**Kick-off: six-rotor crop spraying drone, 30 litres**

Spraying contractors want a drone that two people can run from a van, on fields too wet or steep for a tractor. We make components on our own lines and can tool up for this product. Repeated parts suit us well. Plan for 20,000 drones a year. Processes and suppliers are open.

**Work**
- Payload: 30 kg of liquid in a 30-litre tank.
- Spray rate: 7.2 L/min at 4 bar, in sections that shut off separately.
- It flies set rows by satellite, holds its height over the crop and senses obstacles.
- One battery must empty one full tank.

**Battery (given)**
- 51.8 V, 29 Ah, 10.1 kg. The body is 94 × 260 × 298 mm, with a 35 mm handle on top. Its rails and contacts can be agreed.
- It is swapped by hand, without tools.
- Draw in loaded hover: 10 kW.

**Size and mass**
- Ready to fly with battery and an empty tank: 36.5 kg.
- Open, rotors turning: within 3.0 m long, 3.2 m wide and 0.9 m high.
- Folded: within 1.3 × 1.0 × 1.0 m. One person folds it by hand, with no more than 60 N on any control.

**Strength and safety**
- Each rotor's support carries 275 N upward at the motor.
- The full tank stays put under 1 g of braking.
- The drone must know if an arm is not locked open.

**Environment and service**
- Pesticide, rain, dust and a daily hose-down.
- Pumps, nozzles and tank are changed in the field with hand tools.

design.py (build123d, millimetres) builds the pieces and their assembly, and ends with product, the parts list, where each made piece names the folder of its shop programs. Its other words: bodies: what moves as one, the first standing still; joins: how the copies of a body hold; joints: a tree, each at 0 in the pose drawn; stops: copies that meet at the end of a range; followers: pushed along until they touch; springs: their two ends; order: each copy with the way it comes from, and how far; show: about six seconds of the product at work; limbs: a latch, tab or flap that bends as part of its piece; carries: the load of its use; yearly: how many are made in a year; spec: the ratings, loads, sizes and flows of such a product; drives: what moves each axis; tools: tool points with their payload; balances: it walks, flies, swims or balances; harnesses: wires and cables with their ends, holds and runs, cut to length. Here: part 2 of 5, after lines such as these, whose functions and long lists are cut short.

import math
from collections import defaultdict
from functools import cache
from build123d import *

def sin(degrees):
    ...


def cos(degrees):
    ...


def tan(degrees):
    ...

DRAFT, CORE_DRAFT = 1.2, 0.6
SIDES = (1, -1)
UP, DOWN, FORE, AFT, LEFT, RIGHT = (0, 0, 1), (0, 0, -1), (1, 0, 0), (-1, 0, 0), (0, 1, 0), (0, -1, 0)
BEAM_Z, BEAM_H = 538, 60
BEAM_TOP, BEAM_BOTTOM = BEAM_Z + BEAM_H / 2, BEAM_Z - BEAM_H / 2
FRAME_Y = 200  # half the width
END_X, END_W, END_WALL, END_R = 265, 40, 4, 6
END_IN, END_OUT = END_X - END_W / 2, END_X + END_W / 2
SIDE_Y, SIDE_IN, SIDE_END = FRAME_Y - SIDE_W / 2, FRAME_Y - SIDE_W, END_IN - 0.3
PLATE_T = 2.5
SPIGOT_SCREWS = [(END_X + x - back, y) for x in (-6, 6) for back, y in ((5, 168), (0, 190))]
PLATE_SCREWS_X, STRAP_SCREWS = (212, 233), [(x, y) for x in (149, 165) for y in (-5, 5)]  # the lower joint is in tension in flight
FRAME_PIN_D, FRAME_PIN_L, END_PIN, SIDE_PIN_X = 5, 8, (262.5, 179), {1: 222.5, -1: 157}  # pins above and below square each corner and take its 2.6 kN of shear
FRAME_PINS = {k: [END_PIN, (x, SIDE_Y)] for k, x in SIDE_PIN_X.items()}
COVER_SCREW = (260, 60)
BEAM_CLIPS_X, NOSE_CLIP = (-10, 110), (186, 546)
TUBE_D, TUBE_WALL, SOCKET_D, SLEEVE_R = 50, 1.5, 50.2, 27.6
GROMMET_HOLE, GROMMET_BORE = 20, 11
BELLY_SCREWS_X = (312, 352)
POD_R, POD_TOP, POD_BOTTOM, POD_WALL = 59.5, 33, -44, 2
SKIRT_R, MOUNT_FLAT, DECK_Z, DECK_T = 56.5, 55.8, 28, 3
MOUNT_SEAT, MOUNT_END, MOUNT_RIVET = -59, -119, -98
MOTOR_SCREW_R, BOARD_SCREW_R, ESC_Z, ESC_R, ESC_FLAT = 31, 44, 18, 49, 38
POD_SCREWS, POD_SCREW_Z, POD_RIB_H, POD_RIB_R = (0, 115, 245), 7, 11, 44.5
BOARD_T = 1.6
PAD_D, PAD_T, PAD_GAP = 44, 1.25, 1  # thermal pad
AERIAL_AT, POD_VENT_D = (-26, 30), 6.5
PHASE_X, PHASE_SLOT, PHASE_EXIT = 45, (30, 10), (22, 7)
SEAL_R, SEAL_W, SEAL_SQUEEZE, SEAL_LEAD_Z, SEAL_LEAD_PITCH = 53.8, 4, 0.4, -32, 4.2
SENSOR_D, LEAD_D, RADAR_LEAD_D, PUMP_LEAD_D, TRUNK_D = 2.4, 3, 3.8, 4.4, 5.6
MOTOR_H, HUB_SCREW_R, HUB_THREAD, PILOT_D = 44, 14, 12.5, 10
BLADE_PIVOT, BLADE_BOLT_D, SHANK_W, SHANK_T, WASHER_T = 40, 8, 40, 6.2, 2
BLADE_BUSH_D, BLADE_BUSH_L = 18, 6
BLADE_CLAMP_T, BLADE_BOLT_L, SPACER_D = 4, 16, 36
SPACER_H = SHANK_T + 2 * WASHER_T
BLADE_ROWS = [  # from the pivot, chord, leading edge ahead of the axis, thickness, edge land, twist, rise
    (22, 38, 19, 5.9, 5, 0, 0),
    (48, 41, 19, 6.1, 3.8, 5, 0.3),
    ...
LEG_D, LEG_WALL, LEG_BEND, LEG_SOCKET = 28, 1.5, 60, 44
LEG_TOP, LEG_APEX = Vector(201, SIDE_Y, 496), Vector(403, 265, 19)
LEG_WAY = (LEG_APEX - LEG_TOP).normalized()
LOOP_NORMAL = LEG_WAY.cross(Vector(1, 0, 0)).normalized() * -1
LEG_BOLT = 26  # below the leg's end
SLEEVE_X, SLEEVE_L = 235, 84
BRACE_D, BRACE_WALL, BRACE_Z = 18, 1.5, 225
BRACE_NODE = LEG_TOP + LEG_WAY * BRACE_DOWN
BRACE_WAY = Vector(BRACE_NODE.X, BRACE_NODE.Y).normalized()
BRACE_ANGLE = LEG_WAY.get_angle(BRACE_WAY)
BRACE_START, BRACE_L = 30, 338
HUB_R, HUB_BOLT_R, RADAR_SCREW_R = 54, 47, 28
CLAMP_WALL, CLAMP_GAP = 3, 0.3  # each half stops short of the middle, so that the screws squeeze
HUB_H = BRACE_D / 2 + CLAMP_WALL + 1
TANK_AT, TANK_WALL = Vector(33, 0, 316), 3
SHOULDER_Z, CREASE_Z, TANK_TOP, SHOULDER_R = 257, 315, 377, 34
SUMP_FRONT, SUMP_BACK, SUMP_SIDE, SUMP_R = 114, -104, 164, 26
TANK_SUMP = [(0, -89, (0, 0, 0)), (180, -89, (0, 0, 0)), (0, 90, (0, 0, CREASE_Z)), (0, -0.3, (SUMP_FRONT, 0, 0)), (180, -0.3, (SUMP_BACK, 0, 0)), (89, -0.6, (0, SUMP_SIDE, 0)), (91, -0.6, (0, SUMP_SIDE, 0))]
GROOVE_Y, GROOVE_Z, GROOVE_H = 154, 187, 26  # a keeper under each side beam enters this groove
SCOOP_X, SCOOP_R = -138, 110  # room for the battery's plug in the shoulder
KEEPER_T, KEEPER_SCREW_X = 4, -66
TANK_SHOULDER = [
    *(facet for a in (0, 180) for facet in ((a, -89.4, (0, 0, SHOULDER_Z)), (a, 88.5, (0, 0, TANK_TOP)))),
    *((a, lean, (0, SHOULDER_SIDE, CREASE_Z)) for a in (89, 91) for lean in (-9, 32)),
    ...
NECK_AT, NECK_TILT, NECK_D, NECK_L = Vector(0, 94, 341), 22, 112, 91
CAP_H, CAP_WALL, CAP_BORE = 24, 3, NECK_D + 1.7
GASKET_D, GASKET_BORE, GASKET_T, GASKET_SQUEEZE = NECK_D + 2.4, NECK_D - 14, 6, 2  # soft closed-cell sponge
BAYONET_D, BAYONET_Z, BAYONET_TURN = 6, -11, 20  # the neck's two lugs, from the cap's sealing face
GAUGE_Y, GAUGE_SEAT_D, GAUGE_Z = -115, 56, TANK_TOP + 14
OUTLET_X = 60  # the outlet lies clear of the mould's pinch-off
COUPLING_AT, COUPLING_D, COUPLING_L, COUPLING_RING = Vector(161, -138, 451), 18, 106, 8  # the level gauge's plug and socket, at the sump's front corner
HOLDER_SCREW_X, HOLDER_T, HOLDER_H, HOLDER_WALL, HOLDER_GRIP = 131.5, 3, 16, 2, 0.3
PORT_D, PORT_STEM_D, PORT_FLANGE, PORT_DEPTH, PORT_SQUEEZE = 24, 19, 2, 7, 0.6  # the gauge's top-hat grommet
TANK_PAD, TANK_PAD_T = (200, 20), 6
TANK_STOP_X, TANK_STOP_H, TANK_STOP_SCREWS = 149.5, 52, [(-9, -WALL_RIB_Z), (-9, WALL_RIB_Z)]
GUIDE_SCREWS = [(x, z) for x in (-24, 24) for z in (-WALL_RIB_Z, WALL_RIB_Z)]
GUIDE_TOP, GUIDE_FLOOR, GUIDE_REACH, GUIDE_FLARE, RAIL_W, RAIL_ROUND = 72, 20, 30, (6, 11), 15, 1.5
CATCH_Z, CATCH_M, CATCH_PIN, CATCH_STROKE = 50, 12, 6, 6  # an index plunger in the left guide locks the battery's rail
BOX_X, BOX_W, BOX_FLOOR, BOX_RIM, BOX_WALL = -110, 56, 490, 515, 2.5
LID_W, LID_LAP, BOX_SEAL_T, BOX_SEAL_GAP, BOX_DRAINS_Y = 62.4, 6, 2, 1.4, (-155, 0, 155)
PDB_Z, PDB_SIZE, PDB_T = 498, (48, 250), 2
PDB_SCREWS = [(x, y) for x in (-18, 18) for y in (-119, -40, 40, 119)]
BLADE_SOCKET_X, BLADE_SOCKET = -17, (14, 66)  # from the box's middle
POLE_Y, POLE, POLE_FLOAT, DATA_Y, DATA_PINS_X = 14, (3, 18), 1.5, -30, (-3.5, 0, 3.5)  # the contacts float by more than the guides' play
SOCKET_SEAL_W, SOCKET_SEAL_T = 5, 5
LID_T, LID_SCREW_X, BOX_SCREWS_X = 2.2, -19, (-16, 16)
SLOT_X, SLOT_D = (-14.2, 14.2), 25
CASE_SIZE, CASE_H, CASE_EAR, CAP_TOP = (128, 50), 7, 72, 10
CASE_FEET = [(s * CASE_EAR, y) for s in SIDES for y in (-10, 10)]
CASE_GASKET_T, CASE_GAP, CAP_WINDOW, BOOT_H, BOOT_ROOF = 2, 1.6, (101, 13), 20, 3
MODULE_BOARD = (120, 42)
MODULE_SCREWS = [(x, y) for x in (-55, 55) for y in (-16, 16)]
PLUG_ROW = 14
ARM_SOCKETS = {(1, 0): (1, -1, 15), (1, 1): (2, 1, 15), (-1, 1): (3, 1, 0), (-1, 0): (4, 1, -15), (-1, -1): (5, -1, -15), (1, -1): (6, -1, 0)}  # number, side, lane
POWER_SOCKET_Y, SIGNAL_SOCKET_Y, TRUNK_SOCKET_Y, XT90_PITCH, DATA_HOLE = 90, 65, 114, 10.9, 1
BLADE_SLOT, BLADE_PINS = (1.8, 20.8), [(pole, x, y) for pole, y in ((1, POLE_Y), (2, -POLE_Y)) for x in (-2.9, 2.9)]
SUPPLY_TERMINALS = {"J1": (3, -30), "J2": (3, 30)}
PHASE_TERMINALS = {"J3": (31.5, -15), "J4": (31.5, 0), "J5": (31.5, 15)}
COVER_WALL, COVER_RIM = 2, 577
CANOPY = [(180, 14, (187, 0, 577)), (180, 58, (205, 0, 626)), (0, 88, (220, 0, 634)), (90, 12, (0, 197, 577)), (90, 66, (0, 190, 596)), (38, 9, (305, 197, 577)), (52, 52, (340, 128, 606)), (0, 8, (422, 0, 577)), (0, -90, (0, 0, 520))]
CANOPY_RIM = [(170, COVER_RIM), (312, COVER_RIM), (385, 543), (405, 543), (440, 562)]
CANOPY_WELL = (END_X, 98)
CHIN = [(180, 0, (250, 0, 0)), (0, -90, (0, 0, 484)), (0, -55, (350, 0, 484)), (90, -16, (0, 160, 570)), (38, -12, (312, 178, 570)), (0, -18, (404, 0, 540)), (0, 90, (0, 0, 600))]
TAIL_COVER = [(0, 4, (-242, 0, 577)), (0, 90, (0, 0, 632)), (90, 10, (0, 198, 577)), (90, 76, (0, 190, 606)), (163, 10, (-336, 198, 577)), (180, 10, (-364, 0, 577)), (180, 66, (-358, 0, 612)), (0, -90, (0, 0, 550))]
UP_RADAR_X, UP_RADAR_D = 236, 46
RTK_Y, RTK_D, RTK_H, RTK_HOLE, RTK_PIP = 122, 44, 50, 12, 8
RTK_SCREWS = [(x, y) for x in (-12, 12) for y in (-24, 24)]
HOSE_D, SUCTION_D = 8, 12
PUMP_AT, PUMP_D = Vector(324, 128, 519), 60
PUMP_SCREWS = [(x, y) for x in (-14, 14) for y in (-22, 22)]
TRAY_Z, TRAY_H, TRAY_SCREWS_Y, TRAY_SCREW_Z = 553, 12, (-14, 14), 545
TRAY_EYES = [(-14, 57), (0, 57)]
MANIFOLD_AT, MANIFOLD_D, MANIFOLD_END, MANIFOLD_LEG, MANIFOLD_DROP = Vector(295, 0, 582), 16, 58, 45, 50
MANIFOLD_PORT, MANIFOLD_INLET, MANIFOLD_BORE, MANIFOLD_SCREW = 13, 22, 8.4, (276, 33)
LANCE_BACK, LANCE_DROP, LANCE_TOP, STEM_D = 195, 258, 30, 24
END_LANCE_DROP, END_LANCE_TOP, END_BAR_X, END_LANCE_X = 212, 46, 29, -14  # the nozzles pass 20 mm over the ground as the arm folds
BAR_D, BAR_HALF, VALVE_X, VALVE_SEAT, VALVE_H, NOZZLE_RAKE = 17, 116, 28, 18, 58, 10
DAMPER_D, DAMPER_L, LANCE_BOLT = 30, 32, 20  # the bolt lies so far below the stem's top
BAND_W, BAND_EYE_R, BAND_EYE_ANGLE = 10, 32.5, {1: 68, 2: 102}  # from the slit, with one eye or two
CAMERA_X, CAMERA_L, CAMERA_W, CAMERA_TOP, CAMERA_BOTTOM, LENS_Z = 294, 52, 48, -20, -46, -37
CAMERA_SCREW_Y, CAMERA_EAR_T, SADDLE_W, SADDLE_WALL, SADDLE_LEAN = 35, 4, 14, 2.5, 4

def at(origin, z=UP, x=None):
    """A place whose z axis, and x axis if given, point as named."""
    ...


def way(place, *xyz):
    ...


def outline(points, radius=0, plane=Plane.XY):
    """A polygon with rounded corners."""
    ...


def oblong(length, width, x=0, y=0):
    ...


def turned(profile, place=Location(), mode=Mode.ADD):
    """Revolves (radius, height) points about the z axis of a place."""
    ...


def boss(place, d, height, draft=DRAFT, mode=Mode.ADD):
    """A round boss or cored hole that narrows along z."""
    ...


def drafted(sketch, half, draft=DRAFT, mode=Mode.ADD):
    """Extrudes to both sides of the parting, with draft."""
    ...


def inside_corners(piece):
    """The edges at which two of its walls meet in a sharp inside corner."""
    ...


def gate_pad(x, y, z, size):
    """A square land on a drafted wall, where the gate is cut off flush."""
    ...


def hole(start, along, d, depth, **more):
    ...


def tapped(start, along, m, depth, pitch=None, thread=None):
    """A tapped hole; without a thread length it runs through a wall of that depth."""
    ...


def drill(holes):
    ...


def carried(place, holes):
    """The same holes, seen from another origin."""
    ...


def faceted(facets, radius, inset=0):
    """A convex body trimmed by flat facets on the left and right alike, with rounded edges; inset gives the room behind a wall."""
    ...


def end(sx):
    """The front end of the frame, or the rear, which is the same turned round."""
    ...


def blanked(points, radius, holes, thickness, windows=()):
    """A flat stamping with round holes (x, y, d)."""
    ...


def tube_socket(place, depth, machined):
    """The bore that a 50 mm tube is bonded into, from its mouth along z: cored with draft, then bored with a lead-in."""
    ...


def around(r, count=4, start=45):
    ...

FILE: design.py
MOUNT_HOLES = [
    *(tapped((x, y, ESC_Z), UP, 3, DECK_Z - ESC_Z) for x, y in around(BOARD_SCREW_R)),
    *(tapped((SKIRT_R * cos(a), SKIRT_R * sin(a), POD_SCREW_Z), (-cos(a), -sin(a), 0), 3, 6) for a in POD_SCREWS),
    *(hole((MOUNT_RIVET, s * 28, 0), (0, -s, 0), 4.1, 7) for s in SIDES),
    hole((MOUNT_SEAT, 0, 0), (1, 0, 0), GROMMET_HOLE, 13),
]


def make_motor_mount(machined=True):
    under, inner = DECK_Z - DECK_T, SKIRT_R - 2.6
    with BuildPart() as mount:
        turned([(0, 0), (SKIRT_R, 0), (SKIRT_R - 0.6, DECK_Z - 1), (SKIRT_R - 1.6, DECK_Z), (0, DECK_Z)])
        split(bisect_by=Plane((0, MOUNT_FLAT, 0), z_dir=(0, 1, tan(DRAFT))), keep=Keep.BOTTOM)  # the gate's land
        turned([(0, 40), (SLEEVE_R, 40), (SLEEVE_R, -MOUNT_END - 1), (27, -MOUNT_END), (0, -MOUNT_END)], at((0, 0, 0), (-1, 0, 0)))
        # The dished middle of the deck takes the controller's heat
        turned([(0, -30), (inner + 0.6, -30), (inner - 0.6, under - 1.5), (inner - 2.1, under), (25.5, under), (23, ESC_Z + PAD_GAP), (0, ESC_Z + PAD_GAP)], mode=Mode.SUBTRACT)
        turned([(0, ESC_Z + 4), (20.5, ESC_Z + 4), (23.5, DECK_Z + 1), (0, DECK_Z + 1)], mode=Mode.SUBTRACT)
        for x, y in around(BOARD_SCREW_R):
            boss(at((x, y, under + 1), DOWN), 7.6, under + 1 - ESC_Z, 3)
        with BuildSketch(Plane.XY.offset(under + 1)):  # ribs for the cover's screws
            for a in POD_SCREWS:
                with PolarLocations(inner - 1.2, 1, a):
                    Rectangle(5, 8)
        extrude(amount=-under, taper=DRAFT)
        for x, y in around(MOTOR_SCREW_R):
            boss(Pos(x, y, under - 1), 5.7, DECK_T + 2, mode=Mode.SUBTRACT)
        with BuildSketch(Plane.XY.offset(under - 1)):  # phase leads
            with Locations((PHASE_X, 0)):
                SlotOverall(*PHASE_SLOT, rotation=90)
        extrude(amount=DECK_T + 2, taper=3, mode=Mode.SUBTRACT)
        tube_socket(at((MOUNT_END, 0, 0), (1, 0, 0)), MOUNT_SEAT - MOUNT_END, machined)
        drill(MOUNT_HOLES if machined else [])
    return mount.part


def pod_radius(z):
    return POD_R - (POD_TOP - z) * tan(1)


def pod_bowl(inset=0, top=POD_TOP):
    with BuildPart() as bowl:
        turned([(0, POD_BOTTOM + inset), (pod_radius(POD_BOTTOM + inset) - inset, POD_BOTTOM + inset), (pod_radius(top) - inset, top), (0, top)])
        fillet(bowl.edges().sort_by(Axis.Z)[0], 12 - inset)
    return bowl.part


def pod_slot(grow=0):
    """The cover slides up past the mount's sleeve; the notch under it passes the valve's lead."""
    r = SLEEVE_R + 0.6 + grow
    with BuildSketch(Plane.YZ.offset(-30)) as slot:
        Circle(r)
        Polygon((-r, 0), (r, 0), (r + 1.3, POD_TOP + 1), (-r - 1.3, POD_TOP + 1), align=None)
        Polygon((-7 - grow, -r - 8), (7 + grow, -r - 8), (8 + grow, -20), (-8 - grow, -20), align=None)
    return slot.sketch


def pod_cover_holes(socket):
    holes = [hole((POD_R * cos(a), POD_R * sin(a), POD_SCREW_Z), (-cos(a), -sin(a), 0), 3.4, 5) for a in POD_SCREWS]
    return holes + [hole((END_LANCE_X, 19, -END_LANCE_TOP - LANCE_BOLT), (0, -1, 0), 4.2, 41)] * socket


def make_pod_cover(socket, machined=True):
    """The bowl round the controller; on the middle arms it has a socket for the lance."""
    with BuildPart() as cover:
        add(pod_bowl())
        if socket:
            foot = -END_LANCE_TOP - DAMPER_L
            turned([(DAMPER_D / 2 - 0.3, POD_BOTTOM + 1), (DAMPER_D / 2 + 3, POD_BOTTOM + 1), (DAMPER_D / 2 + 2.5, foot), (DAMPER_D / 2 + 0.1, foot)], Pos(X=END_LANCE_X))
        add(pod_bowl(POD_WALL, POD_TOP + 1), mode=Mode.SUBTRACT)
        if socket:  # ribs spread a knock on the lance over the floor
            with BuildSketch(Plane.XY.offset(POD_BOTTOM + 1)):
                with Locations((END_LANCE_X, 0)), PolarLocations(46.4, 8):
                    Rectangle(60, 1.8)
            add(extrude(amount=POD_RIB_H, taper=CORE_DRAFT, mode=Mode.PRIVATE) & Cylinder(POD_RIB_R, 200, mode=Mode.PRIVATE))
            turned([(DAMPER_D / 2 - 0.3, 1), (DAMPER_D / 2 + 2.6, 1), (DAMPER_D / 2 + 2.4, POD_RIB_H + 1), (DAMPER_D / 2 - 0.1, POD_RIB_H + 1)], Pos(END_LANCE_X, 0, POD_BOTTOM))
            fillet(inside_corners(cover), POD_WALL / 2)
        extrude(pod_slot(), -40, mode=Mode.SUBTRACT)
        for s in SIDES:  # for membrane vents; on the front corners one takes the aerial
            boss(at((AERIAL_AT[0], s * AERIAL_AT[1], POD_BOTTOM - 1)), POD_VENT_D, POD_WALL + 2, 0, Mode.SUBTRACT)
        drill(pod_cover_holes(socket) if machined else [])
    return cover.part


def pod_seal_holes(leads):
    return [hole((-POD_R, (k - (leads - 1) / 2) * SEAL_LEAD_PITCH, SEAL_LEAD_Z), FORE, LEAD_D, 9) for k in range(leads)]


def make_pod_seal(leads, machined=True):
    """Seals the cover against the mount: along the skirt's rim, then under the sleeve, where it grips the leads"""
    low = SEAL_LEAD_Z - 6
    with BuildPart() as seal:
        turned([(SEAL_R, 0), (POD_R, 0), (POD_R, -SEAL_W), (SEAL_R, -SEAL_W)])
        extrude(pod_slot(SEAL_W), -40)
        turned([(SEAL_R, 0), (POD_R, 0), (POD_R, low), (SEAL_R - 3, low), (SEAL_R - 0.6, SEAL_LEAD_Z - 2)], mode=Mode.INTERSECT)
        add(pod_bowl(POD_WALL - SEAL_SQUEEZE), mode=Mode.INTERSECT)
        boss(at((0, 0, 0), AFT), 2 * SLEEVE_R - SEAL_SQUEEZE, POD_R + 1, 0, Mode.SUBTRACT)
        drill(pod_seal_holes(leads) if machined else [])
    return seal.part


def make_phase_grommet():
    """Seals the motor's potted lead exit in the deck's slot"""
    with BuildPart() as grommet:
        for more, height in ((3, 2), (0.2, -DECK_T - 1)):
            with BuildSketch():
                SlotOverall(PHASE_SLOT[0] + more, PHASE_SLOT[1] + more)
            extrude(amount=height)
        extrude(outline(oblong(PHASE_EXIT[0] - 0.2, PHASE_EXIT[1] - 0.2), 2.9), 9, both=True, mode=Mode.SUBTRACT)
    return grommet.part


BAND_SCREW_Y = -TUBE_D / 2 - 7
BAND_HOLES = [hole((5, BAND_SCREW_Y, 0), (-1, 0, 0), 3.2, 5.2), hole((-8, BAND_SCREW_Y, 0), (1, 0, 0), 2.3, 8.2)]


def band_eye(eyes, side):
    return side * BAND_EYE_R * sin(BAND_EYE_ANGLE[eyes]), -BAND_EYE_R * cos(BAND_EYE_ANGLE[eyes])


def make_hose_band(eyes, machined=True):
    """A slit band with one or two eyes for the 8 mm hose; the slit points to -y."""
    spots = [band_eye(eyes, s) for s in SIDES[:eyes]]
    with BuildPart() as band:
        drafted(outline([(-8, BAND_SCREW_Y - 3), (5, BAND_SCREW_Y - 3), (5, -20), (-8, -20)], 1), 2.6)
        for s in SIDES:
            boss(at((0, 0, 0), (0, 0, s)), TUBE_D + 5, BAND_W / 2)
            for x, y in spots:
                boss(at((x, y, 0), (0, 0, s)), HOSE_D + 5.5, BAND_W / 2)
        for (x, y), d in [((0, 0), TUBE_D)] + [(spot, HOSE_D) for spot in spots]:
            turned([(0, -6), (d / 2 + 0.06, -6), (d / 2, 0), (d / 2 + 0.06, 6), (0, 6)], Pos(x, y), Mode.SUBTRACT)
        drafted(outline([(-0.9, -45), (0.9, -45), (0.9, -15), (-0.9, -15)]), BAND_W, -DRAFT, Mode.SUBTRACT)
        drill(BAND_HOLES if machined else [])
    return band.part


SADDLE_FOOT, SADDLE_TOE = CAMERA_TOP + CLAMP_GAP, CAMERA_SCREW_Y + 5.5


def saddle_arch(grow):
    """An arch over the tube, whose legs spread toward its feet."""
    r = TUBE_D / 2 + grow
    y = r / cos(SADDLE_LEAN) - SADDLE_FOOT * tan(SADDLE_LEAN)
    with BuildSketch(Plane.YZ) as arch:
        with BuildLine():
            crown = CenterArc((0, 0), r, SADDLE_LEAN, 180 - 2 * SADDLE_LEAN)
            Polyline(crown @ 1, (-y, SADDLE_FOOT), (y, SADDLE_FOOT), crown @ 0)
        make_face()
    return arch.sketch


def make_camera_saddle():
    """Two screws through the camera's ears draw it down onto the tube"""
    sole = Plane.XY.offset(SADDLE_FOOT)
    with BuildPart() as saddle:
        extrude(saddle_arch(SADDLE_WALL), SADDLE_W, both=True)
        extrude(outline(oblong(2 * SADDLE_W, 3 * SADDLE_TOE), plane=sole), SADDLE_WALL)
        fillet(saddle.edges(Select.NEW).filter_by(Axis.X).group_by(Axis.Z)[-1], SADDLE_WALL / 2)
        extrude(outline(oblong(SADDLE_W, 2 * SADDLE_TOE), 4, sole), TUBE_D, taper=DRAFT, mode=Mode.INTERSECT)
        extrude(outline(oblong(2.2, 2 * CAMERA_SCREW_Y), plane=sole), 11, taper=DRAFT)
        for s in SIDES:
            boss(Pos(0, s * CAMERA_SCREW_Y, SADDLE_FOOT), 8, 13)
            boss(Pos(0, s * CAMERA_SCREW_Y, SADDLE_FOOT), 2.7, 13, -CORE_DRAFT, Mode.SUBTRACT)
        extrude(saddle_arch(0), SADDLE_W, both=True, mode=Mode.SUBTRACT)
        fillet(inside_corners(saddle), 1)
    return saddle.part


# ---------------------------------------------------------------- propellers
def blade_line(row, hand, side, share):
    """A point of a blade's section: side 1 on its back, -1 on its face, 0 on the camber line; share runs from the leading edge."""
    x, chord, ahead, thickness, land, twist, rise = row
    y = ahead - share * chord
    fullness = share**0.5 * (1 - share) ** 1.5 / 0.325
    return Vector(x, hand * y * cos(twist), rise + y * sin(twist) + 0.006 * twist * chord * share * (1 - share) + side * (land + (thickness - land) * fullness) / 2)


BLADE_SHARES = (0, 0.1, 0.25, 0.45, 0.7, 1)


def blade_section(row, hand):
    back, face = ([blade_line(row, hand, side, share) for share in BLADE_SHARES] for side in SIDES)
    with BuildLine() as section:
        Spline(*back)
        Line(back[-1], face[-1])
        Spline(*face[::-1])
        Line(face[0], back[0])
    return Face(section.wire())


def make_blade(hand):
    """hand 1 turns anticlockwise, seen from above. About 10% thick, with its mass at 42% of the chord, it is free of flutter to 5,000 rpm when moist, 3,600 when hot too."""
    with BuildPart() as blade:
        loft([blade_section(row, hand) for row in BLADE_ROWS])
        with BuildSketch() as shank:
            with Locations((13, 0)):
                SlotCenterToCenter(26, SHANK_W)
        drafted(shank.sketch, SHANK_T / 2)
        Cylinder(BLADE_BUSH_D / 2 - 0.04, 2 * SHANK_T, mode=Mode.SUBTRACT)
    return blade.part


BLADE_BUSH_BORE = BLADE_BOLT_D + 0.04


def make_blade_bush():
    return make_ring(BLADE_BUSH_BORE, BLADE_BUSH_D, BLADE_BUSH_L)


CLAMP_OUTLINE, CLAMP_ROUND = [(-55, -14), (0, -25), (55, -14), (55, 14), (0, 25), (-55, 14)], 14
CLAMP_HOLES = [(0, 0, PILOT_D + 0.1), *((x, y, 5.5) for x, y in around(HUB_SCREW_R)), *((s * BLADE_PIVOT, 0, BLADE_BOLT_D + 0.1) for s in SIDES)]


def make_blade_clamp():
    return blanked(CLAMP_OUTLINE, CLAMP_ROUND, CLAMP_HOLES, BLADE_CLAMP_T)


SPACER_HOLES = [hole((x, y, SPACER_H), DOWN, 5.5, SPACER_H + 3) for x, y in around(HUB_SCREW_R)]


def make_clamp_spacer():
    r = SPACER_D / 2
    with BuildPart() as spacer:
        turned([(PILOT_D / 2 + 0.05, 0), (r, 0), (r, SPACER_H - 0.5), (r - 0.5, SPACER_H), (PILOT_D / 2 + 0.05, SPACER_H)])
        drill(SPACER_HOLES)
    return spacer.part


# ---------------------------------------------------------------- landing gear
LOOP_TOP = (LEG_TOP.X, math.hypot(LEG_APEX.Y - LEG_TOP.Y, LEG_APEX.Z - LEG_TOP.Z))  # in the loop's own plane
LOOP_PATH = [(-LOOP_TOP[0], LOOP_TOP[1]), (-LEG_APEX.X, 0), (LEG_APEX.X, 0), LOOP_TOP]
LOOP_PLACE = at((0, LEG_APEX.Y, LEG_APEX.Z), LOOP_NORMAL, (-1, 0, 0))
LOOP_BOLTS = [(LEG_TOP + LEG_WAY * LEG_BOLT, LOOP_NORMAL), (BRACE_NODE, BRACE_WAY.cross(LEG_WAY).normalized())]


def flipped(v, sx, sy):
    x, y, z = v
    return Vector(sx * x, sy * y, z)


LOOP_HOLES = carried(LOOP_PLACE.inverse(), [hole(flipped(spot - axis * LEG_D / 2, s, 1), flipped(axis, s, 1), 4.2, LEG_D + 3) for spot, axis in LOOP_BOLTS for s in SIDES])


def make_skid_loop():
    with BuildPart() as loop:
        with BuildLine() as path:
            FilletPolyline(*LOOP_PATH, radius=LEG_BEND)
        with BuildSketch(Plane(path.wire() @ 0, z_dir=path.wire() % 0)):
            Circle(LEG_D / 2)
            Circle(LEG_D / 2 - LEG_WALL, mode=Mode.SUBTRACT)
        sweep(path=path.wire())
        drill(LOOP_HOLES)
    return loop.part


def make_skid_sleeve():
    rib, pitch = LEG_APEX.Z, SLEEVE_L / 7
    ribs = [p for k in range(7) for z in [(k - 3) * pitch] for p in ((rib - 2.5, z - 4), (rib, z - 2), (rib, z + 2), (rib - 2.5, z + 4))]
    with BuildPart() as sleeve:
        turned([(LEG_D / 2 - 0.7, SLEEVE_L / 2), (LEG_D / 2 - 0.7, -SLEEVE_L / 2), (rib - 3, -SLEEVE_L / 2), *ribs, (rib - 3, SLEEVE_L / 2)])
    return sleeve.part


def leg_place(sx, sy):
    """A leg's upper end: z down the leg, x square to the loop and outward."""
    return at(flipped(LEG_TOP, sx, sy), flipped(LEG_WAY, sx, sy), flipped(LOOP_NORMAL, sx, sy))


BRACKET_T = 4
BRACKET_OUTLINE = [(141, 173), (175, 171), (182, 162), (240, 154), (282, 154), (282, 198), (230, 198), (220, 208), (180, 208), (172, 198), (141, 197)]
BRACKET_SCREWS = SPIGOT_SCREWS + [(x, SIDE_Y + y) for x, y in STRAP_SCREWS]


def leg_bracket_holes(hand):
    plate = [hole((x, hand * y, BEAM_BOTTOM), DOWN, d, BRACKET_T + 2) for spots, d in ((BRACKET_SCREWS, 4.5), (FRAME_PINS[-1], FRAME_PIN_D)) for x, y in spots]
    return carried(leg_place(1, hand).inverse(), plate) + [hole((19, 0, LEG_BOLT), (-1, 0, 0), 4.2, 41)]


def make_leg_bracket(hand, machined=True):
    """The gusset under a frame corner, with the leg's socket."""
    own = leg_place(1, hand).inverse()
    with BuildPart() as bracket:
        top = outline([(x, hand * y) for x, y in BRACKET_OUTLINE], 4, Plane.XY.offset(BEAM_BOTTOM))
        under = Pos(flipped(LEG_WAY, 1, hand) * -BRACKET_T / LEG_WAY.Z) * offset(top, -0.2, mode=Mode.PRIVATE)
        loft([own * top, own * under], ruled=True)
        boss(Pos(Z=-24), LEG_D + 9, LEG_SOCKET + 24)
        split(bisect_by=Plane(own * Pos(Z=BEAM_BOTTOM)), keep=Keep.BOTTOM)
        bore = LEG_D / 2 + 0.03
        turned([(0, -30), (bore - 0.8, -30), (bore - 1.6, 0), (bore, 0), (bore + 0.4, LEG_SOCKET - 0.6), (bore + 2, LEG_SOCKET + 1), (0, LEG_SOCKET + 1)], mode=Mode.SUBTRACT)
        drill(leg_bracket_holes(hand) if machined else [])
    return bracket.part


BRACE_HOLES = [hole((HUB_BOLT_R - BRACE_START, 0, BRACE_D / 2), DOWN, 4.2, BRACE_D + 3)]


def make_brace():
    with BuildPart() as brace:
        with BuildSketch(Plane.YZ):
            Circle(BRACE_D / 2)
            Circle(BRACE_D / 2 - BRACE_WALL, mode=Mode.SUBTRACT)
        extrude(amount=BRACE_L)
        drill(BRACE_HOLES)
    return brace.part


def sleeve_place(angle):
    return at((0, 0, 0), (cos(angle), sin(angle), 0), DOWN)


def clamp_half(sleeves, bosses, webs=None, pads=(), gate=None):
    """Half of a split tube clamp. A sleeve is (direction, from, to, bore), a boss (x, y, height, hole); at pads the halves meet."""
    with BuildPart() as half:
        for angle, start, stop, d in sleeves:
            r = d / 2 + CLAMP_WALL
            turned([(0, start), (r - 4, start), (r, start + 0.5), (r, stop - 0.5), (r - 4, stop), (0, stop)], sleeve_place(angle))
        for x, y, height, _ in bosses:
            boss(Pos(x, y), 10, height)
        if gate:
            gate_pad(gate[0] - 1, gate[1], 0, (2, 2, 2.4))
        if webs:
            extrude(webs, CLAMP_WALL + CLAMP_GAP, taper=DRAFT)
        split(bisect_by=Plane.XY.offset(CLAMP_GAP), keep=Keep.TOP)
        for x, y in pads:
            boss(Pos(x, y), 9, 1, 0)
        for angle, start, stop, d in sleeves:
            boss(sleeve_place(angle) * Pos(Z=start and start - 10), d, stop - start + 20, 0, Mode.SUBTRACT)
        for x, y, height, d in bosses:
            boss(Pos(x, y), d, height + 1, -CORE_DRAFT, Mode.SUBTRACT)
    return half.part


def brace_clamp_sleeves(hand):
    return [(hand * BRACE_ANGLE, -26, 36, LEG_D), (0, 0, 64, BRACE_D)]


BRACE_CLAMP_GATE, ARM_CLAMP_GATE = (64, 10.5), (30, 26.5)
BRACE_CLAMP_EARS = [(54, 15.5), (54, -15.5), (30.5, 18), (-18.5, 8)]
EAR_H = 8


def make_brace_clamp(hand):
    """Hand 1 has the clearance holes, hand -1 the pilots that the screws cut into."""
    ears = [(x, hand * y, EAR_H, 3.8 if hand > 0 else 2.8) for x, y in BRACE_CLAMP_EARS]
    return clamp_half(brace_clamp_sleeves(hand), ears + [(0, 0, LEG_D / 2 + CLAMP_WALL + 1, 4.2)], gate=BRACE_CLAMP_GATE)


HUB_SLEEVES = [(s * Vector(1, 0, 0).get_angle(BRACE_WAY), -60, 60, BRACE_D) for s in SIDES]


def make_brace_hub():
    bolts = [(sx * BRACE_WAY.X * HUB_BOLT_R, sy * BRACE_WAY.Y * HUB_BOLT_R, HUB_H, 4.2) for sx in SIDES for sy in SIDES]
    with BuildSketch() as disc:
        Circle(HUB_R)
        with Locations((0, 43), (0, -43)):
            SlotOverall(22, 9, mode=Mode.SUBTRACT)
    return clamp_half(HUB_SLEEVES, bolts + [(x, y, HUB_H, 4.5) for x, y in around(RADAR_SCREW_R, 4, 0)], disc.sketch, around(RADAR_SCREW_R, 4, 0))


ARM_CLAMP_SLEEVES = [(0, -30, 30, TUBE_D), (-90, 0, LANCE_TOP + DAMPER_L, DAMPER_D)]
ARM_CLAMP_EARS = [(19, 31.5), (22, -32)]


def make_arm_clamp():
    """Two like halves face each other: each one's clearance holes meet the other's pilots."""
    ears = [(s * x, y, EAR_H, 3.8 if s > 0 else 2.8) for x, y in ARM_CLAMP_EARS for s in SIDES]
    return clamp_half(ARM_CLAMP_SLEEVES, ears + [(0, -LANCE_TOP - LANCE_BOLT, DAMPER_D / 2 + CLAMP_WALL + 1, 4.2)], gate=ARM_CLAMP_GATE)


# ---------------------------------------------------------------- tank
NECK_PLACE = Pos(NECK_AT) * Rot(X=-NECK_TILT)
CAP_PLACE = NECK_PLACE * Pos(Z=NECK_L + GASKET_T - GASKET_SQUEEZE)


@cache
def tank_body(inset=0, beyond=0):
    with BuildPart() as body:
        add(faceted(TANK_SUMP, SUMP_R, inset))
        for s in SIDES:
            section = outline(oblong(40 + 2 * inset, GROOVE_H + 2 * inset, s * (GROOVE_Y + 20), GROOVE_Z + GROOVE_H / 2), 3 + inset, Plane.YZ)
            half = extrude(section, 130, taper=-1, mode=Mode.PRIVATE)
            add(half + half.mirror(Plane.YZ), mode=Mode.SUBTRACT)
            fillet(body.edges(Select.NEW), 3 - 0.4 * inset)
        add(faceted(TANK_SHOULDER, SHOULDER_R, inset))
        fillet(body.edges(Select.NEW), 3 + inset)
        boss(at((SCOOP_X - SCOOP_R, 0, SHOULDER_Z - 10), UP, AFT), 2 * (SCOOP_R + inset), 150, 0, Mode.SUBTRACT)
        fillet(body.edges(Select.NEW), 8 - inset)
        boss(NECK_PLACE, NECK_D - 2 * inset, NECK_L + beyond, 0)
        fillet(body.edges(Select.NEW), 2 + inset)
        boss(Pos(0, GAUGE_Y, TANK_TOP - 10), GAUGE_SEAT_D - 2 * inset, GAUGE_Z - TANK_TOP + 10 - inset, 0)
        fillet(body.edges(Select.NEW), 4 + inset)
        fillet(body.edges().filter_by_position(Axis.Z, GAUGE_Z - inset - 0.1, GAUGE_Z - inset + 0.1), 5 - inset)
        for s in () if inset else SIDES:
            boss(CAP_PLACE * at((s * (NECK_D / 2 - 0.5), 0, BAYONET_Z), (s, 0, 0)), BAYONET_D, 4)
    return body.part


TANK_HOLES = [hole((0, GAUGE_Y, GAUGE_Z), DOWN, PORT_D, 13), hole((OUTLET_X, 0, 0), UP, PORT_D, 14)]
OUTLET_PLACE = Pos(OUTLET_X, 0, OUTLET_X * tan(1)) * Rot(Y=-1)


def make_tank():
    with BuildPart() as tank:
        add(tank_body())
        add(tank_body(TANK_WALL, 1), mode=Mode.SUBTRACT)
        drill(TANK_HOLES)
    return tank.part


def bayonet_slot(side, grow=0):
    """An L through the cap's skirt; a ramp draws the cap down as it turns clockwise, and the gasket holds the lug behind its crest."""
    r, entry = BAYONET_D / 2 + grow, NECK_D / 2 * sin(BAYONET_TURN)
    floor = BAYONET_Z - r
    points = [(-r, floor), (1, floor), (2.4, floor + 0.6), (entry - r - 2, floor - GASKET_SQUEEZE), (entry - r - 0.8, -CAP_H), (entry + r + 1.6, -CAP_H), (entry + r + 1.4, BAYONET_Z + r + 0.8), (-r, BAYONET_Z + r + 0.8)]
    with BuildPart() as slot:
        extrude(end(side) * outline([(-y, z) for y, z in points], plane=Plane.YZ.offset(50)), 14, taper=-CORE_DRAFT)
    return slot.part


def make_tank_cap():
    """The origin lies on the sealing face."""
    r = NECK_D / 2
    with BuildPart() as cap:
        boss(Pos(Z=CAP_WALL - CAP_H), NECK_D + 2 * CAP_WALL + 2, CAP_H)
        fillet(cap.edges().sort_by(Axis.Z)[-1], 3)
        with BuildSketch(Plane.XY.offset(CAP_WALL - CAP_H)):  # grip ribs
            with PolarLocations(0, 2), PolarLocations(r + 4.5, 7, 30, 140):
                RectangleRounded(7, 3.4, 0.7)
        extrude(amount=CAP_H - 4, taper=DRAFT)
        boss(Pos(Z=-CAP_H), CAP_BORE, CAP_H, 0.55, Mode.SUBTRACT)
        add([bayonet_slot(s) for s in SIDES], mode=Mode.SUBTRACT)
        Cylinder(6, 3 * CAP_WALL, mode=Mode.SUBTRACT)  # vent
    return cap.part


def make_cap_gasket():
    with BuildPart() as gasket:
        with BuildSketch():
            Circle(GASKET_D / 2)
            Circle(GASKET_BORE / 2, mode=Mode.SUBTRACT)
        extrude(amount=GASKET_T)
    return gasket.part


def make_tank_pad():
    # Self-adhesive firm sponge rubber under the tank's shoulder
    return blanked(oblong(*TANK_PAD), 4, [], TANK_PAD_T)


TANK_STOP_HOLES = [hole((x, 0, z), LEFT, 4.5, 6) for x, z in TANK_STOP_SCREWS]
TANK_STOP_TOE = -16


def make_tank_stop(machined=True):
    """Keeps the tank from sliding forward; y points away from the side beam"""
    with BuildPart() as stop:
        drafted(outline([(TANK_STOP_TOE, 0), (26, 0), (26, 3.6), (3.4, 40), (0, 40), (0, 3.6), (TANK_STOP_TOE, 3.6)], 0.8), TANK_STOP_H / 2, CORE_DRAFT)
        drafted(outline([(3, 3.4), (22.7, 3.4), (3, 35.2)], 0.6), TANK_STOP_H, -CORE_DRAFT, Mode.SUBTRACT)
        drill(TANK_STOP_HOLES if machined else [])
    return stop.part


KEEPER = [(-81.5, 196), (122, 196), (122, 157), (-65.5, 157), (-72, 148), (-73.5, 138), (-73.5, 115), (-81.5, 115)]
KEEPER_SCREWS_X = (KEEPER_SCREW_X, *BEAM_CLIPS_X)


def make_tank_keeper():
    """Its edge holds the tank down by the groove, and its horn keeps it off the power box"""
    with BuildPart() as keeper:
        drafted(outline(KEEPER, 3), KEEPER_T / 2)
        with Locations(*[(x, SIDE_Y) for x in KEEPER_SCREWS_X]):
            Cylinder(2.25, KEEPER_T, mode=Mode.SUBTRACT)
    return keeper.part


HOLDER = [(122.4, -196), (140.6, -196), (140.6, -172), (161, -164), (168, -140), (154, -140), (147, -158), (135, -167), (122.4, -169)]


def make_plug_holder():
    """Its foot lies between the tank keeper and the leg bracket; the gauge's lead passes the slit in its sleeve"""
    sleeve = Pos(COUPLING_AT.X, COUPLING_AT.Y)
    with BuildPart() as holder:
        extrude(outline(HOLDER, 2), -HOLDER_T, taper=DRAFT)
        boss(sleeve, COUPLING_D + 2 * HOLDER_WALL, -HOLDER_H, CORE_DRAFT)
        r = (COUPLING_D - HOLDER_GRIP) / 2
        turned([(0, 0), (r - 0.1, 0), (r + 0.05, 0.8 - HOLDER_H), (r + 0.8, -HOLDER_H), (0, -HOLDER_H)], sleeve, Mode.SUBTRACT)
        extrude(sleeve * outline(oblong(LEAD_D + 0.5, COUPLING_D, 0, r)), -HOLDER_H, taper=-DRAFT, mode=Mode.SUBTRACT)
        boss(Pos(HOLDER_SCREW_X, -SIDE_Y), 4.5, -HOLDER_T, 0, Mode.SUBTRACT)
    return holder.part


# ---------------------------------------------------------------- battery bay and electronics
GUIDE_HOLES = [tapped((0, CATCH_Z, 0), UP, CATCH_M, GUIDE_FLOOR, pitch=1.5)]
GUIDE_W, GUIDE_WALL, GUIDE_FOOT = 62, 3.4, 3.6


def flared(half, low, high):
    """An upright strip that widens toward the guide's top."""
    knee = GUIDE_TOP - GUIDE_FLARE[1]
    right = [(half, low), (half, knee), (half + (high - knee) * GUIDE_FLARE[0] / GUIDE_FLARE[1], high)]
    return right + [(-x, y) for x, y in right[::-1]]

def make_battery_guide(machined=True):
    """z points from the beam to the battery, whose rail runs down between the two flared ribs."""
    slot = RAIL_W / 2 + 0.15
    with BuildPart() as guide:
        extrude(outline(oblong(GUIDE_W, BEAM_H), 4), GUIDE_FOOT, taper=DRAFT)
        extrude(outline(flared(slot + GUIDE_WALL, -BEAM_H / 2, GUIDE_TOP), 1), GUIDE_REACH, taper=CORE_DRAFT)
        fillet(inside_corners(guide).filter_by(Axis.Y), GUIDE_WALL / 2)
        extrude(outline(flared(slot, -BEAM_H, GUIDE_TOP + 2), plane=Plane.XY.offset(GUIDE_FLOOR)), GUIDE_REACH, taper=-CORE_DRAFT, mode=Mode.SUBTRACT)
        for pocket in (oblong(2 * slot, 36, 0, -8), flared(slot, 13, GUIDE_TOP - GUIDE_WALL)):
            extrude(outline(pocket, 2), GUIDE_FLOOR - GUIDE_WALL, taper=DRAFT, mode=Mode.SUBTRACT)
        fillet(inside_corners(guide).filter_by_position(Axis.Z, GUIDE_FLOOR - GUIDE_WALL - 0.1, GUIDE_FLOOR + 0.1), RAIL_ROUND)
        boss(at((0, CATCH_Z, GUIDE_FLOOR), DOWN), CATCH_M + 6, GUIDE_FLOOR)
        boss(Pos(Y=CATCH_Z), CATCH_M - 1.8, GUIDE_FLOOR, CORE_DRAFT, Mode.SUBTRACT)
        for x, y in GUIDE_SCREWS:
            boss(Pos(x, y), 4.6, 4, mode=Mode.SUBTRACT)
        drill(GUIDE_HOLES if machined else [])
    return guide.part


BOX_EAR_Z, BOX_L = BEAM_BOTTOM - BOX_WALL - BOX_FLOOR, 2 * (SIDE_IN - BOX_SEAL_GAP)


def make_power_box():
    """A tray between the side beams, shallow so that fingers reach the plugs. The origin is under its floor"""
    top = BOX_RIM - BOX_FLOOR
    with BuildPart() as box:
        with BuildSketch(Plane.XY.offset(BOX_EAR_Z)) as plan:
            Rectangle(BOX_W, BOX_L)
        extrude(amount=top - BOX_EAR_Z, taper=CORE_DRAFT)
        extrude(plan.sketch, -BOX_EAR_Z, taper=DRAFT)
        with BuildSketch(Plane.XY.offset(BOX_EAR_Z)):
            RectangleRounded(BOX_W - 8, 2 * SIDE_Y + 16, 6)
            with Locations(*[(x, s * SIDE_Y) for x in BOX_SCREWS_X for s in SIDES]):
                Circle(2.25, mode=Mode.SUBTRACT)
        extrude(amount=BOX_WALL)
        with BuildSketch(Plane.XY.offset(top)):
            Rectangle(BOX_W - 2 * BOX_WALL, BOX_L - 2 * BOX_WALL)
        extrude(amount=BOX_WALL - top, taper=CORE_DRAFT, mode=Mode.SUBTRACT)
        for x, y in PDB_SCREWS:
            boss(Pos(x, y, 1), 6.6, PDB_Z - BOX_FLOOR - 1)
            boss(Pos(x, y), 2.3, PDB_Z - BOX_FLOOR, 0, Mode.SUBTRACT)
        fillet(inside_corners(box), BOX_WALL / 2)
        for y in BOX_DRAINS_Y:
            boss(Pos(Y=y), 5, BOX_WALL, 0, Mode.SUBTRACT)
    return box.part


def make_power_box_lid():
    """A hood that lies on the side beams and laps over the tray; its ends seal round the beams' cable holes"""
    window = oblong(BLADE_SOCKET[0] + 0.6, BLADE_SOCKET[1] + 0.6, BLADE_SOCKET_X)
    with BuildPart() as lid:
        add(blanked(oblong(LID_W, 2 * FRAME_Y - 10), 4, [(LID_SCREW_X, s * SIDE_Y, 4.5) for s in SIDES], LID_T, [window]))
        for s in SIDES:
            extrude(outline(oblong(BOX_WALL, BOX_L + 0.6, s * (LID_W - BOX_WALL) / 2)), BOX_RIM - LID_LAP - BEAM_TOP, taper=CORE_DRAFT)
        fillet(inside_corners(lid).filter_by(Axis.Y), BOX_WALL / 2)
    return lid.part


# Flat seals: outside, window, corner radius, thickness
LAP_SEAL = ((BOX_L - 2, LID_LAP), None, 1, BOX_SEAL_T)
END_SEAL = ((LID_W + 5, BEAM_H), (2 * SLOT_X[1] + SLOT_D + 3.4, SLOT_D + 3.4), 2, BOX_SEAL_T)
SOCKET_SEAL = ([size + 2 * SOCKET_SEAL_W for size in BLADE_SOCKET], BLADE_SOCKET, 2, SOCKET_SEAL_T)  # the battery's plug presses it onto the lid
CASE_GASKET = (CASE_SIZE, [size - 5 for size in CASE_SIZE], 4, CASE_GASKET_T)


def make_flat_seal(outside, window, radius, thickness):
    with BuildPart() as seal:
        with BuildSketch():
            RectangleRounded(*outside, radius)
            if window:
                RectangleRounded(*window, radius, mode=Mode.SUBTRACT)
        extrude(amount=thickness)
    return seal.part


CASE_HOLES = [tapped((x, y, CASE_H), DOWN, 3, CASE_H) for x, y in MODULE_SCREWS]


def make_module_case(machined=True):
    with BuildPart() as case:
        with BuildSketch():
            RectangleRounded(*CASE_SIZE, 6)
        extrude(amount=CASE_H, taper=2)
        with BuildSketch():
            RectangleRounded(2 * CASE_EAR + 14, 34, 6)
        extrude(amount=3, taper=2)
        with BuildSketch(Plane.XY.offset(CASE_H)):
            RectangleRounded(CASE_SIZE[0] - 4.5, CASE_SIZE[1] - 4.5, 4)
        extrude(amount=2 - CASE_H, taper=4, mode=Mode.SUBTRACT)
        for x, y in MODULE_SCREWS:
            boss(Pos(x, y, 1), 7.4, CASE_H - 1, 3)
        for x, y in CASE_FEET:
            boss(at((x, y, 4), DOWN), 4.9, 5, 3, Mode.SUBTRACT)
        drill(CASE_HOLES if machined else [])
    return case.part


def make_module_cap():
    """Its posts press the board onto the case; the sockets stand in its window."""
    with BuildPart() as cap:
        with BuildSketch():
            RectangleRounded(CASE_SIZE[0] - 0.5, CASE_SIZE[1] - 0.5, 6)
        extrude(amount=CAP_TOP, taper=2)
        with BuildSketch():
            RectangleRounded(CASE_SIZE[0] - 4.5, CASE_SIZE[1] - 4.5, 4)
        extrude(amount=CAP_TOP - 2, taper=2, mode=Mode.SUBTRACT)
        for x, y in MODULE_SCREWS:
            boss(at((x, y, CAP_TOP - 1), DOWN), 7, CAP_TOP - 1 - BOARD_T)
            boss(Pos(x, y), 3.7, CAP_TOP, mode=Mode.SUBTRACT)
        fillet(inside_corners(cap), 0.9)
        extrude(outline(oblong(*CAP_WINDOW, 0, PLUG_ROW), 2), CAP_TOP, mode=Mode.SUBTRACT)
        split(bisect_by=Plane.XY.offset(CASE_GAP), keep=Keep.TOP)
    return cap.part


def make_plug_boot(sockets, leads):
    """A rubber hood over a module's plugs: it grips the cap's window, and stretches over each plug to close round its lead."""
    rim = lambda more, z: outline(oblong(CAP_WINDOW[0] + 2 * more, CAP_WINDOW[1] + 2 * more), 2 + more, Plane.XY.offset(z))
    with BuildPart() as boot:
        extrude(rim(1.2, 0), BOOT_H, taper=DRAFT)
        extrude(rim(0.2, 0), -2)
        extrude(rim(-1, -2), BOOT_H + 2 - BOOT_ROOF, taper=CORE_DRAFT, mode=Mode.SUBTRACT)
        for ref, x in sockets.items():
            boss(Pos(X=x), leads.get(ref, SENSOR_D), BOOT_H, 0, Mode.SUBTRACT)
    return boot.part


def make_distribution_board():
    pins = [(lane, side * POWER_SOCKET_Y + s * XT90_PITCH / 2, 6.2) for _, side, lane in ARM_SOCKETS.values() for s in SIDES]  # AMASS XT90
    pins += [(BLADE_SOCKET_X + x, DATA_Y, DATA_HOLE) for x in DATA_PINS_X]
    slots = [oblong(*BLADE_SLOT, BLADE_SOCKET_X + x, y) for _, x, y in BLADE_PINS]
    return blanked(oblong(*PDB_SIZE), 0, pins + [(x, y, 3.2) for x, y in PDB_SCREWS], PDB_T, slots)


def make_module_board():
    return blanked(oblong(*MODULE_BOARD), 0, [(x, y, 3.2) for x, y in MODULE_SCREWS], BOARD_T)


def make_speed_controller():
    with BuildPart() as board:
        with BuildSketch():
            Circle(ESC_R)
            with Locations((ESC_FLAT + ESC_R, 0)):
                Rectangle(2 * ESC_R, 2 * ESC_R, mode=Mode.SUBTRACT)
            with Locations(*around(BOARD_SCREW_R)):
                Circle(1.6, mode=Mode.SUBTRACT)
            with Locations(*SUPPLY_TERMINALS.values(), *PHASE_TERMINALS.values()):  # M4 screw terminals
                Circle(2.15, mode=Mode.SUBTRACT)
        extrude(amount=BOARD_T)
    return board.part


def make_thermal_pad():
    with BuildPart() as pad:
        boss(Location(), PAD_D, PAD_T, 0)
    return pad.part


# ---------------------------------------------------------------- covers
def below_rim(rim, lift=0):
    """All that lies under a rim that is drawn in side view."""
    line = [(x, z + lift) for x, z in rim]
    with BuildPart() as below:
        extrude(outline([(0, line[0][1]), *line, (600, line[-1][1]), (600, 300), (0, 300)], plane=Plane.XZ), 400, both=True)
    return below.part


def well(x, y, floor, length, inset=0):
    """A screw well that widens upward from the face that it stands on."""
    with BuildPart() as pit:
        with BuildSketch(Plane.XY.offset(floor + inset)):
            with Locations((x, y)):
                RectangleRounded(length + 15 - 2 * inset, 15 - 2 * inset, 6.5 - inset)
        extrude(amount=75, taper=-3)
    return pit.part


def hood(facets, wells, inset=0):
    """The solid form of a cover, less its wells; inset gives the room under it."""
    with BuildPart() as form:
        add(faceted(facets, 12, inset))
        for spot in wells:
            add(well(*spot, COVER_WALL - inset), mode=Mode.SUBTRACT)
    return form.part


CANOPY_WELLS = [(CANOPY_WELL[0], s * CANOPY_WELL[1], BEAM_TOP + PLATE_T, 24) for s in SIDES]
TAIL_WELLS = [(-COVER_SCREW[0], s * COVER_SCREW[1], BEAM_TOP, 0) for s in SIDES]


def hood_shell(facets, wells, under):
    add(faceted(facets, 12))
    add(hood(facets, wells, COVER_WALL), mode=Mode.SUBTRACT)
    add(under.cut(*[well(*spot) for spot in wells]), mode=Mode.SUBTRACT)
    for x, y, floor, length in wells:
        add(well(x, y, floor, length, COVER_WALL), mode=Mode.SUBTRACT)
        for dx in {-length / 2, length / 2}:
            boss(Pos(x + dx, y, floor - 1), 4.5, COVER_WALL + 2, 0, Mode.SUBTRACT)


def opening(half, x, grow):
    """A way for a middle arm and its hoses through a cover, from the (y, z) points of its left half."""
    with BuildSketch(Plane.YZ.offset(x)) as sketch:
        add(outline(half + [(-y, z) for y, z in half[::-1]], 6))
        if grow:
            offset(amount=grow)
    return sketch.sketch


def canopy_arch(grow=0):
    return opening([(68, 500), (62, 566), (30, 600)], 380, grow)


def tail_arch(grow=0):
    return opening([(42, 560), (12, 588)], -340, grow)


def chin_throat(grow=0):
    return opening([(68, 600), (62, 520), (36, 505)], 365, grow)


def make_canopy():
    with BuildPart() as canopy:
        hood_shell(CANOPY, CANOPY_WELLS, below_rim(CANOPY_RIM))
        fillet(inside_corners(canopy).filter_by_position(Axis.X, CANOPY_WELL[0] - 30, CANOPY_WELL[0] + 30), COVER_WALL / 2)
        gate_pad(CANOPY[0][2][0] + 0.7, 0, COVER_RIM, (1.6, 13, 1.6))
        extrude(canopy_arch(), 60, mode=Mode.SUBTRACT)
        boss(Pos(UP_RADAR_X, 0, 600), UP_RADAR_D + 1, 50, 0, Mode.SUBTRACT)
    return canopy.part


def make_tail_cover():
    with BuildPart() as cover:
        hood_shell(TAIL_COVER, TAIL_WELLS, Rot(Z=180) * below_rim([(300, COVER_RIM)]))
        fillet(inside_corners(cover), COVER_WALL / 2)
        gate_pad(TAIL_COVER[0][2][0] - 0.7, 0, COVER_RIM, (1.6, 13, 1.6))
        extrude(tail_arch(), -40, mode=Mode.SUBTRACT)
        for s in SIDES:  # the antenna sockets stand in these bays
            extrude(outline(oblong(110, 62, -END_X + 29, s * RTK_Y), 22, Plane.XY.offset(560)), 90, taper=-DRAFT, mode=Mode.SUBTRACT)
    return cover.part


CHIN_BACK, CHIN_FLOOR, CHIN_GATE = END_OUT + 1, CHIN[1][2][2], (306, 161.5)


def make_chin_cover():
    with BuildPart() as chin:
        add(faceted(CHIN, 12))
        add(faceted(CHIN, 12, COVER_WALL), mode=Mode.SUBTRACT)
        add(below_rim(CANOPY_RIM, -2), mode=Mode.INTERSECT)
        split(bisect_by=Plane.YZ.offset(CHIN_BACK), keep=Keep.TOP)
        gate_pad(CHIN_GATE[0], CHIN_GATE[1] - 0.8, COVER_RIM - 3.6, (11, 1.6, 1.6))
        extrude(chin_throat(), 70, mode=Mode.SUBTRACT)
        for x in BELLY_SCREWS_X:
            boss(Pos(x, 0, CHIN_FLOOR + 1), 16, BEAM_BOTTOM - CHIN_FLOOR - 1, 3)
            boss(Pos(x, 0, CHIN_FLOOR - 1), 12.2, BEAM_BOTTOM - CHIN_FLOOR + 1 - COVER_WALL, 3, Mode.SUBTRACT)
            boss(Pos(x, 0, CHIN_FLOOR), 4.5, 40, 0, Mode.SUBTRACT)
        fillet(inside_corners(chin).filter_by_position(Axis.Y, -10, 10), COVER_WALL / 2)
    return chin.part


SOCKET_HOLES = [hole((s * RTK_D / 2, 0, RTK_H - RTK_PIP), (-s, 0, 0), 4, 6) for s in SIDES]  # the antenna's pips snap in
JAW_LUG, JAW_LUG_W = [(RTK_D / 2 + r, RTK_H - z) for r, z in ((-2, 0), (-2, 5), (2.4, 2), (2.4, 0))], 9


def make_antenna_socket(machined=True):
    with BuildPart() as socket:
        boss(Location(), RTK_D, RTK_H, CORE_DRAFT)
        with BuildSketch():
            RectangleRounded(34, 58, 5)
            with Locations(*RTK_SCREWS):
                Circle(2.25, mode=Mode.SUBTRACT)
        extrude(amount=3)
        with BuildSketch():
            with PolarLocations(RTK_D / 2, 2, 90):
                Rectangle(6, 3.6)
        extrude(amount=RTK_H - 2, taper=CORE_DRAFT)
        for a in range(0, 360, 90):  # a lug on each jaw, for the thumb that frees the antenna
            extrude(Rot(Z=a) * outline(JAW_LUG, plane=Plane.XZ), JAW_LUG_W / 2, both=True)
        boss(at((0, 0, RTK_H), DOWN), RTK_D - 5.6, RTK_H, CORE_DRAFT, Mode.SUBTRACT)
        for s in SIDES:  # the slits make four jaws
            extrude(Rot(Z=s * 45) * outline([(-2, 8), (2, 8), (3, RTK_H + 1), (-3, RTK_H + 1)], plane=Plane.YZ), RTK_D, both=True, mode=Mode.SUBTRACT)
        drill(SOCKET_HOLES if machined else [])
    return socket.part


# ---------------------------------------------------------------- spray system
TRAY_BACK = END_OUT - PUMP_AT.X
TRAY_HOLES = [hole((TRAY_BACK, y, TRAY_SCREW_Z - TRAY_Z), (1, 0, 0), 4.5, 6) for y in TRAY_SCREWS_Y]


def make_pump_bracket(hand, machined=True):
    """A lattice that the pump hangs from. The origin is over the pump's axis; x points away from the beam."""
    top = Plane.XY.offset(TRAY_H)
    with BuildPart() as tray:
        extrude(outline(oblong(3.5, 78, TRAY_BACK + 1.75), plane=top), -TRAY_H - 14, taper=CORE_DRAFT)
        for y in (-36, -22, -7, 7, 22, 36):
            extrude(outline(oblong(14 - TRAY_BACK - 1, 2.6, (14 + TRAY_BACK + 1) / 2, y), plane=top), -TRAY_H, taper=DRAFT)
        for x, more in ((-26, 0), (-14, 16), (0, 16), (14, 0)):
            extrude(outline(oblong(2.6, 74.6 + more, x, hand * more / 2), plane=top), -TRAY_H, taper=DRAFT)
        for spots, outer, bore in ((PUMP_SCREWS, 10, 4.5), (TRAY_EYES, HOSE_D + 4.6, HOSE_D)):
            for x, y in spots:
                boss(at((x, hand * y, TRAY_H), DOWN), outer, TRAY_H)
                boss(at((x, hand * y, TRAY_H), DOWN), bore, TRAY_H, -CORE_DRAFT, Mode.SUBTRACT)
        fillet(inside_corners(tray).filter_by(lambda edge: edge.length > TRAY_H / 2), 1.2)
        drill(TRAY_HOLES if machined else [])
    return tray.part


# The manifold's z points away from the beam and its y up. Ports are M10 x 1.
MANIFOLD_PORTS = {
    "in": at((MANIFOLD_INLET, 0, MANIFOLD_PORT)),
    **{("corner", s): at((s * MANIFOLD_END, 0, 0), (s, 0, 0)) for s in SIDES},
    **{("middle", s): at((s * MANIFOLD_LEG, -MANIFOLD_DROP, MANIFOLD_PORT)) for s in SIDES},
}
MANIFOLD_PLUGS = [at((s * MANIFOLD_LEG, -MANIFOLD_DROP - 16, 0), (0, -1, 0)) for s in SIDES]
MANIFOLD_FOOT = BEAM_TOP - MANIFOLD_AT.Z
MANIFOLD_HOLES = [tapped(p.position, way(p, *DOWN), 10, 11, pitch=1, thread=9) for p in MANIFOLD_PORTS.values()] + [
    hole((s * MANIFOLD_SCREW[1], MANIFOLD_FOOT + 4, MANIFOLD_SCREW[0] - MANIFOLD_AT.X), (0, -1, 0), 4.5, 7) for s in SIDES
]


def make_manifold(machined=True):
    """A saddle over the middle stub: one inlet, a port to each corner arm and two to the middle arm."""
    fronts = [p for p in MANIFOLD_PORTS.values() if p.position.Z]
    with BuildPart() as manifold:
        Cylinder(MANIFOLD_D / 2, 2 * MANIFOLD_END, rotation=(0, 90, 0))
        for plug in MANIFOLD_PLUGS:
            boss(plug, MANIFOLD_D - 0.6, plug.position.Y, 0)
        for port in fronts:
            boss(port * Pos(Z=-MANIFOLD_PORT), MANIFOLD_D - 0.8, MANIFOLD_PORT, CORE_DRAFT)
        for s in SIDES:
            x = s * MANIFOLD_SCREW[1]
            extrude(outline(oblong(13, 4, x, MANIFOLD_FOOT + 2)), -26, taper=CORE_DRAFT)
            extrude(outline(oblong(3, 10, x - s * 6.5, MANIFOLD_FOOT + 5)), -14, taper=CORE_DRAFT)
        for s in SIDES:
            boss(MANIFOLD_PORTS["corner", s], 8.6, -MANIFOLD_END, CORE_DRAFT, Mode.SUBTRACT)
        for plug in MANIFOLD_PLUGS:
            boss(plug, MANIFOLD_BORE, plug.position.Y, CORE_DRAFT, Mode.SUBTRACT)
        for port in fronts:
            boss(port, 7, -MANIFOLD_PORT, mode=Mode.SUBTRACT)
        drill(MANIFOLD_HOLES if machined else [])
    return manifold.part


def make_manifold_plug():
    # Welded by ultrasound into the hole that a core pin leaves
    r, rim = MANIFOLD_BORE / 2, MANIFOLD_D / 2 - 0.3
    with BuildPart() as plug:
        turned([(0, 2), (rim - 0.1, 2), (rim, 0), (r, 0), (r - 0.03, -2.6), (r - 0.4, -3), (r - 1.5, -3), (r - 1.7, 0), (0, 0)])
    return plug.part


def bar_ends(centre, along):
    return [at(Vector(centre) + Vector(along) * s * BAR_HALF, Vector(along) * s, UP) for s in SIDES]


def spray_bar(ends):
    for seat in ends:
        turned([(0, 0), (10, 0), (10, -13), (BAR_D / 2, -18), (BAR_D / 2, -BAR_HALF), (0, -BAR_HALF)], seat)


def spray_bar_bore(ends):
    for seat in ends:
        boss(seat, 12.6, -BAR_HALF, CORE_DRAFT, Mode.SUBTRACT)


def lance_holes(ends, valves, top):
    """Nozzle seats M14 x 1, valve seats M12 x 1, and the cross bolt's hole."""
    holes = [tapped(seat.position, way(seat, *DOWN), 14, 12, pitch=1, thread=10) for seat in ends]
    holes += [tapped((x, 0, VALVE_SEAT), DOWN, 12, 10, pitch=1, thread=8.5) for x in valves]
    holes += [hole((x, 0, VALVE_SEAT), DOWN, 6, VALVE_SEAT) for x in valves]
    return holes + [hole((0, STEM_D / 2 + 1, top - LANCE_BOLT), (0, -1, 0), 4.2, STEM_D + 5)]


LANCE_H, LANCE_ENDS = LANCE_DROP - LANCE_TOP, bar_ends((0, 0, 0), (1, 0, 0))
LANCE_HOLES = lance_holes(LANCE_ENDS, [-VALVE_X], LANCE_H)


def make_corner_lance(hand, machined=True):
    with BuildPart() as lance:
        spray_bar(LANCE_ENDS)
        turned([(0, 0), (8.2, 0), (10, 8), (STEM_D / 2, LANCE_H - DAMPER_L), (STEM_D / 2, LANCE_H - 1), (STEM_D / 2 - 0.5, LANCE_H), (0, LANCE_H)])
        turned([(0, 0), (7.5, 0), (9, 8), (9, VALVE_SEAT), (0, VALVE_SEAT)], Pos(X=-VALVE_X))
        for s in SIDES:
            boss(at((s * (BAR_HALF - 4), hand * 8, 0), (0, hand, 0)), 4, 6, 3)
        spray_bar_bore(LANCE_ENDS)
        boss(Pos(Z=LANCE_H), STEM_D - 4, 7.5 - LANCE_H, CORE_DRAFT, Mode.SUBTRACT)
        boss(Pos(-VALVE_X, 0, VALVE_SEAT), 9.6, -10, mode=Mode.SUBTRACT)
        drill(LANCE_HOLES if machined else [])
    return lance.part


END_LANCE_H = END_LANCE_DROP - END_LANCE_TOP
END_LANCE_ENDS = [seat for s in SIDES for seat in bar_ends((s * END_BAR_X, 0, 0), (0, 1, 0))]
END_LANCE_HOLES = lance_holes(END_LANCE_ENDS, [END_BAR_X, -END_BAR_X], END_LANCE_H)


def make_end_lance(machined=True):
    """Two spray bars, each with its valve, on one stem."""
    foot = STEM_D + 2 * (END_LANCE_H - DAMPER_L / 2) * tan(0.55)
    with BuildPart() as lance:
        spray_bar(END_LANCE_ENDS)
        drafted(outline(oblong(2 * END_BAR_X, 52)), 2.3)
        boss(Location(), foot, END_LANCE_H, 0.55)
        fillet(inside_corners(lance).filter_by(lambda edge: edge.length > BAR_D), 1.5)
        for s in SIDES:
            boss(Pos(X=s * END_BAR_X), 18.4, VALVE_SEAT)
        spray_bar_bore(END_LANCE_ENDS)
        boss(Pos(Z=-3), foot - 5, END_LANCE_H + 0.5, 0.55, Mode.SUBTRACT)
        fillet(inside_corners(lance).sort_by(Axis.Z)[-1], 1.5)
        for s in SIDES:
            boss(Pos(s * END_BAR_X, 0, VALVE_SEAT), 9.6, -10, mode=Mode.SUBTRACT)
        drill(END_LANCE_HOLES if machined else [])
    return lance.part


DAMPER_HOLES = [hole((0, DAMPER_D / 2, -LANCE_BOLT), (0, -1, 0), 4.2, DAMPER_D + 3)]
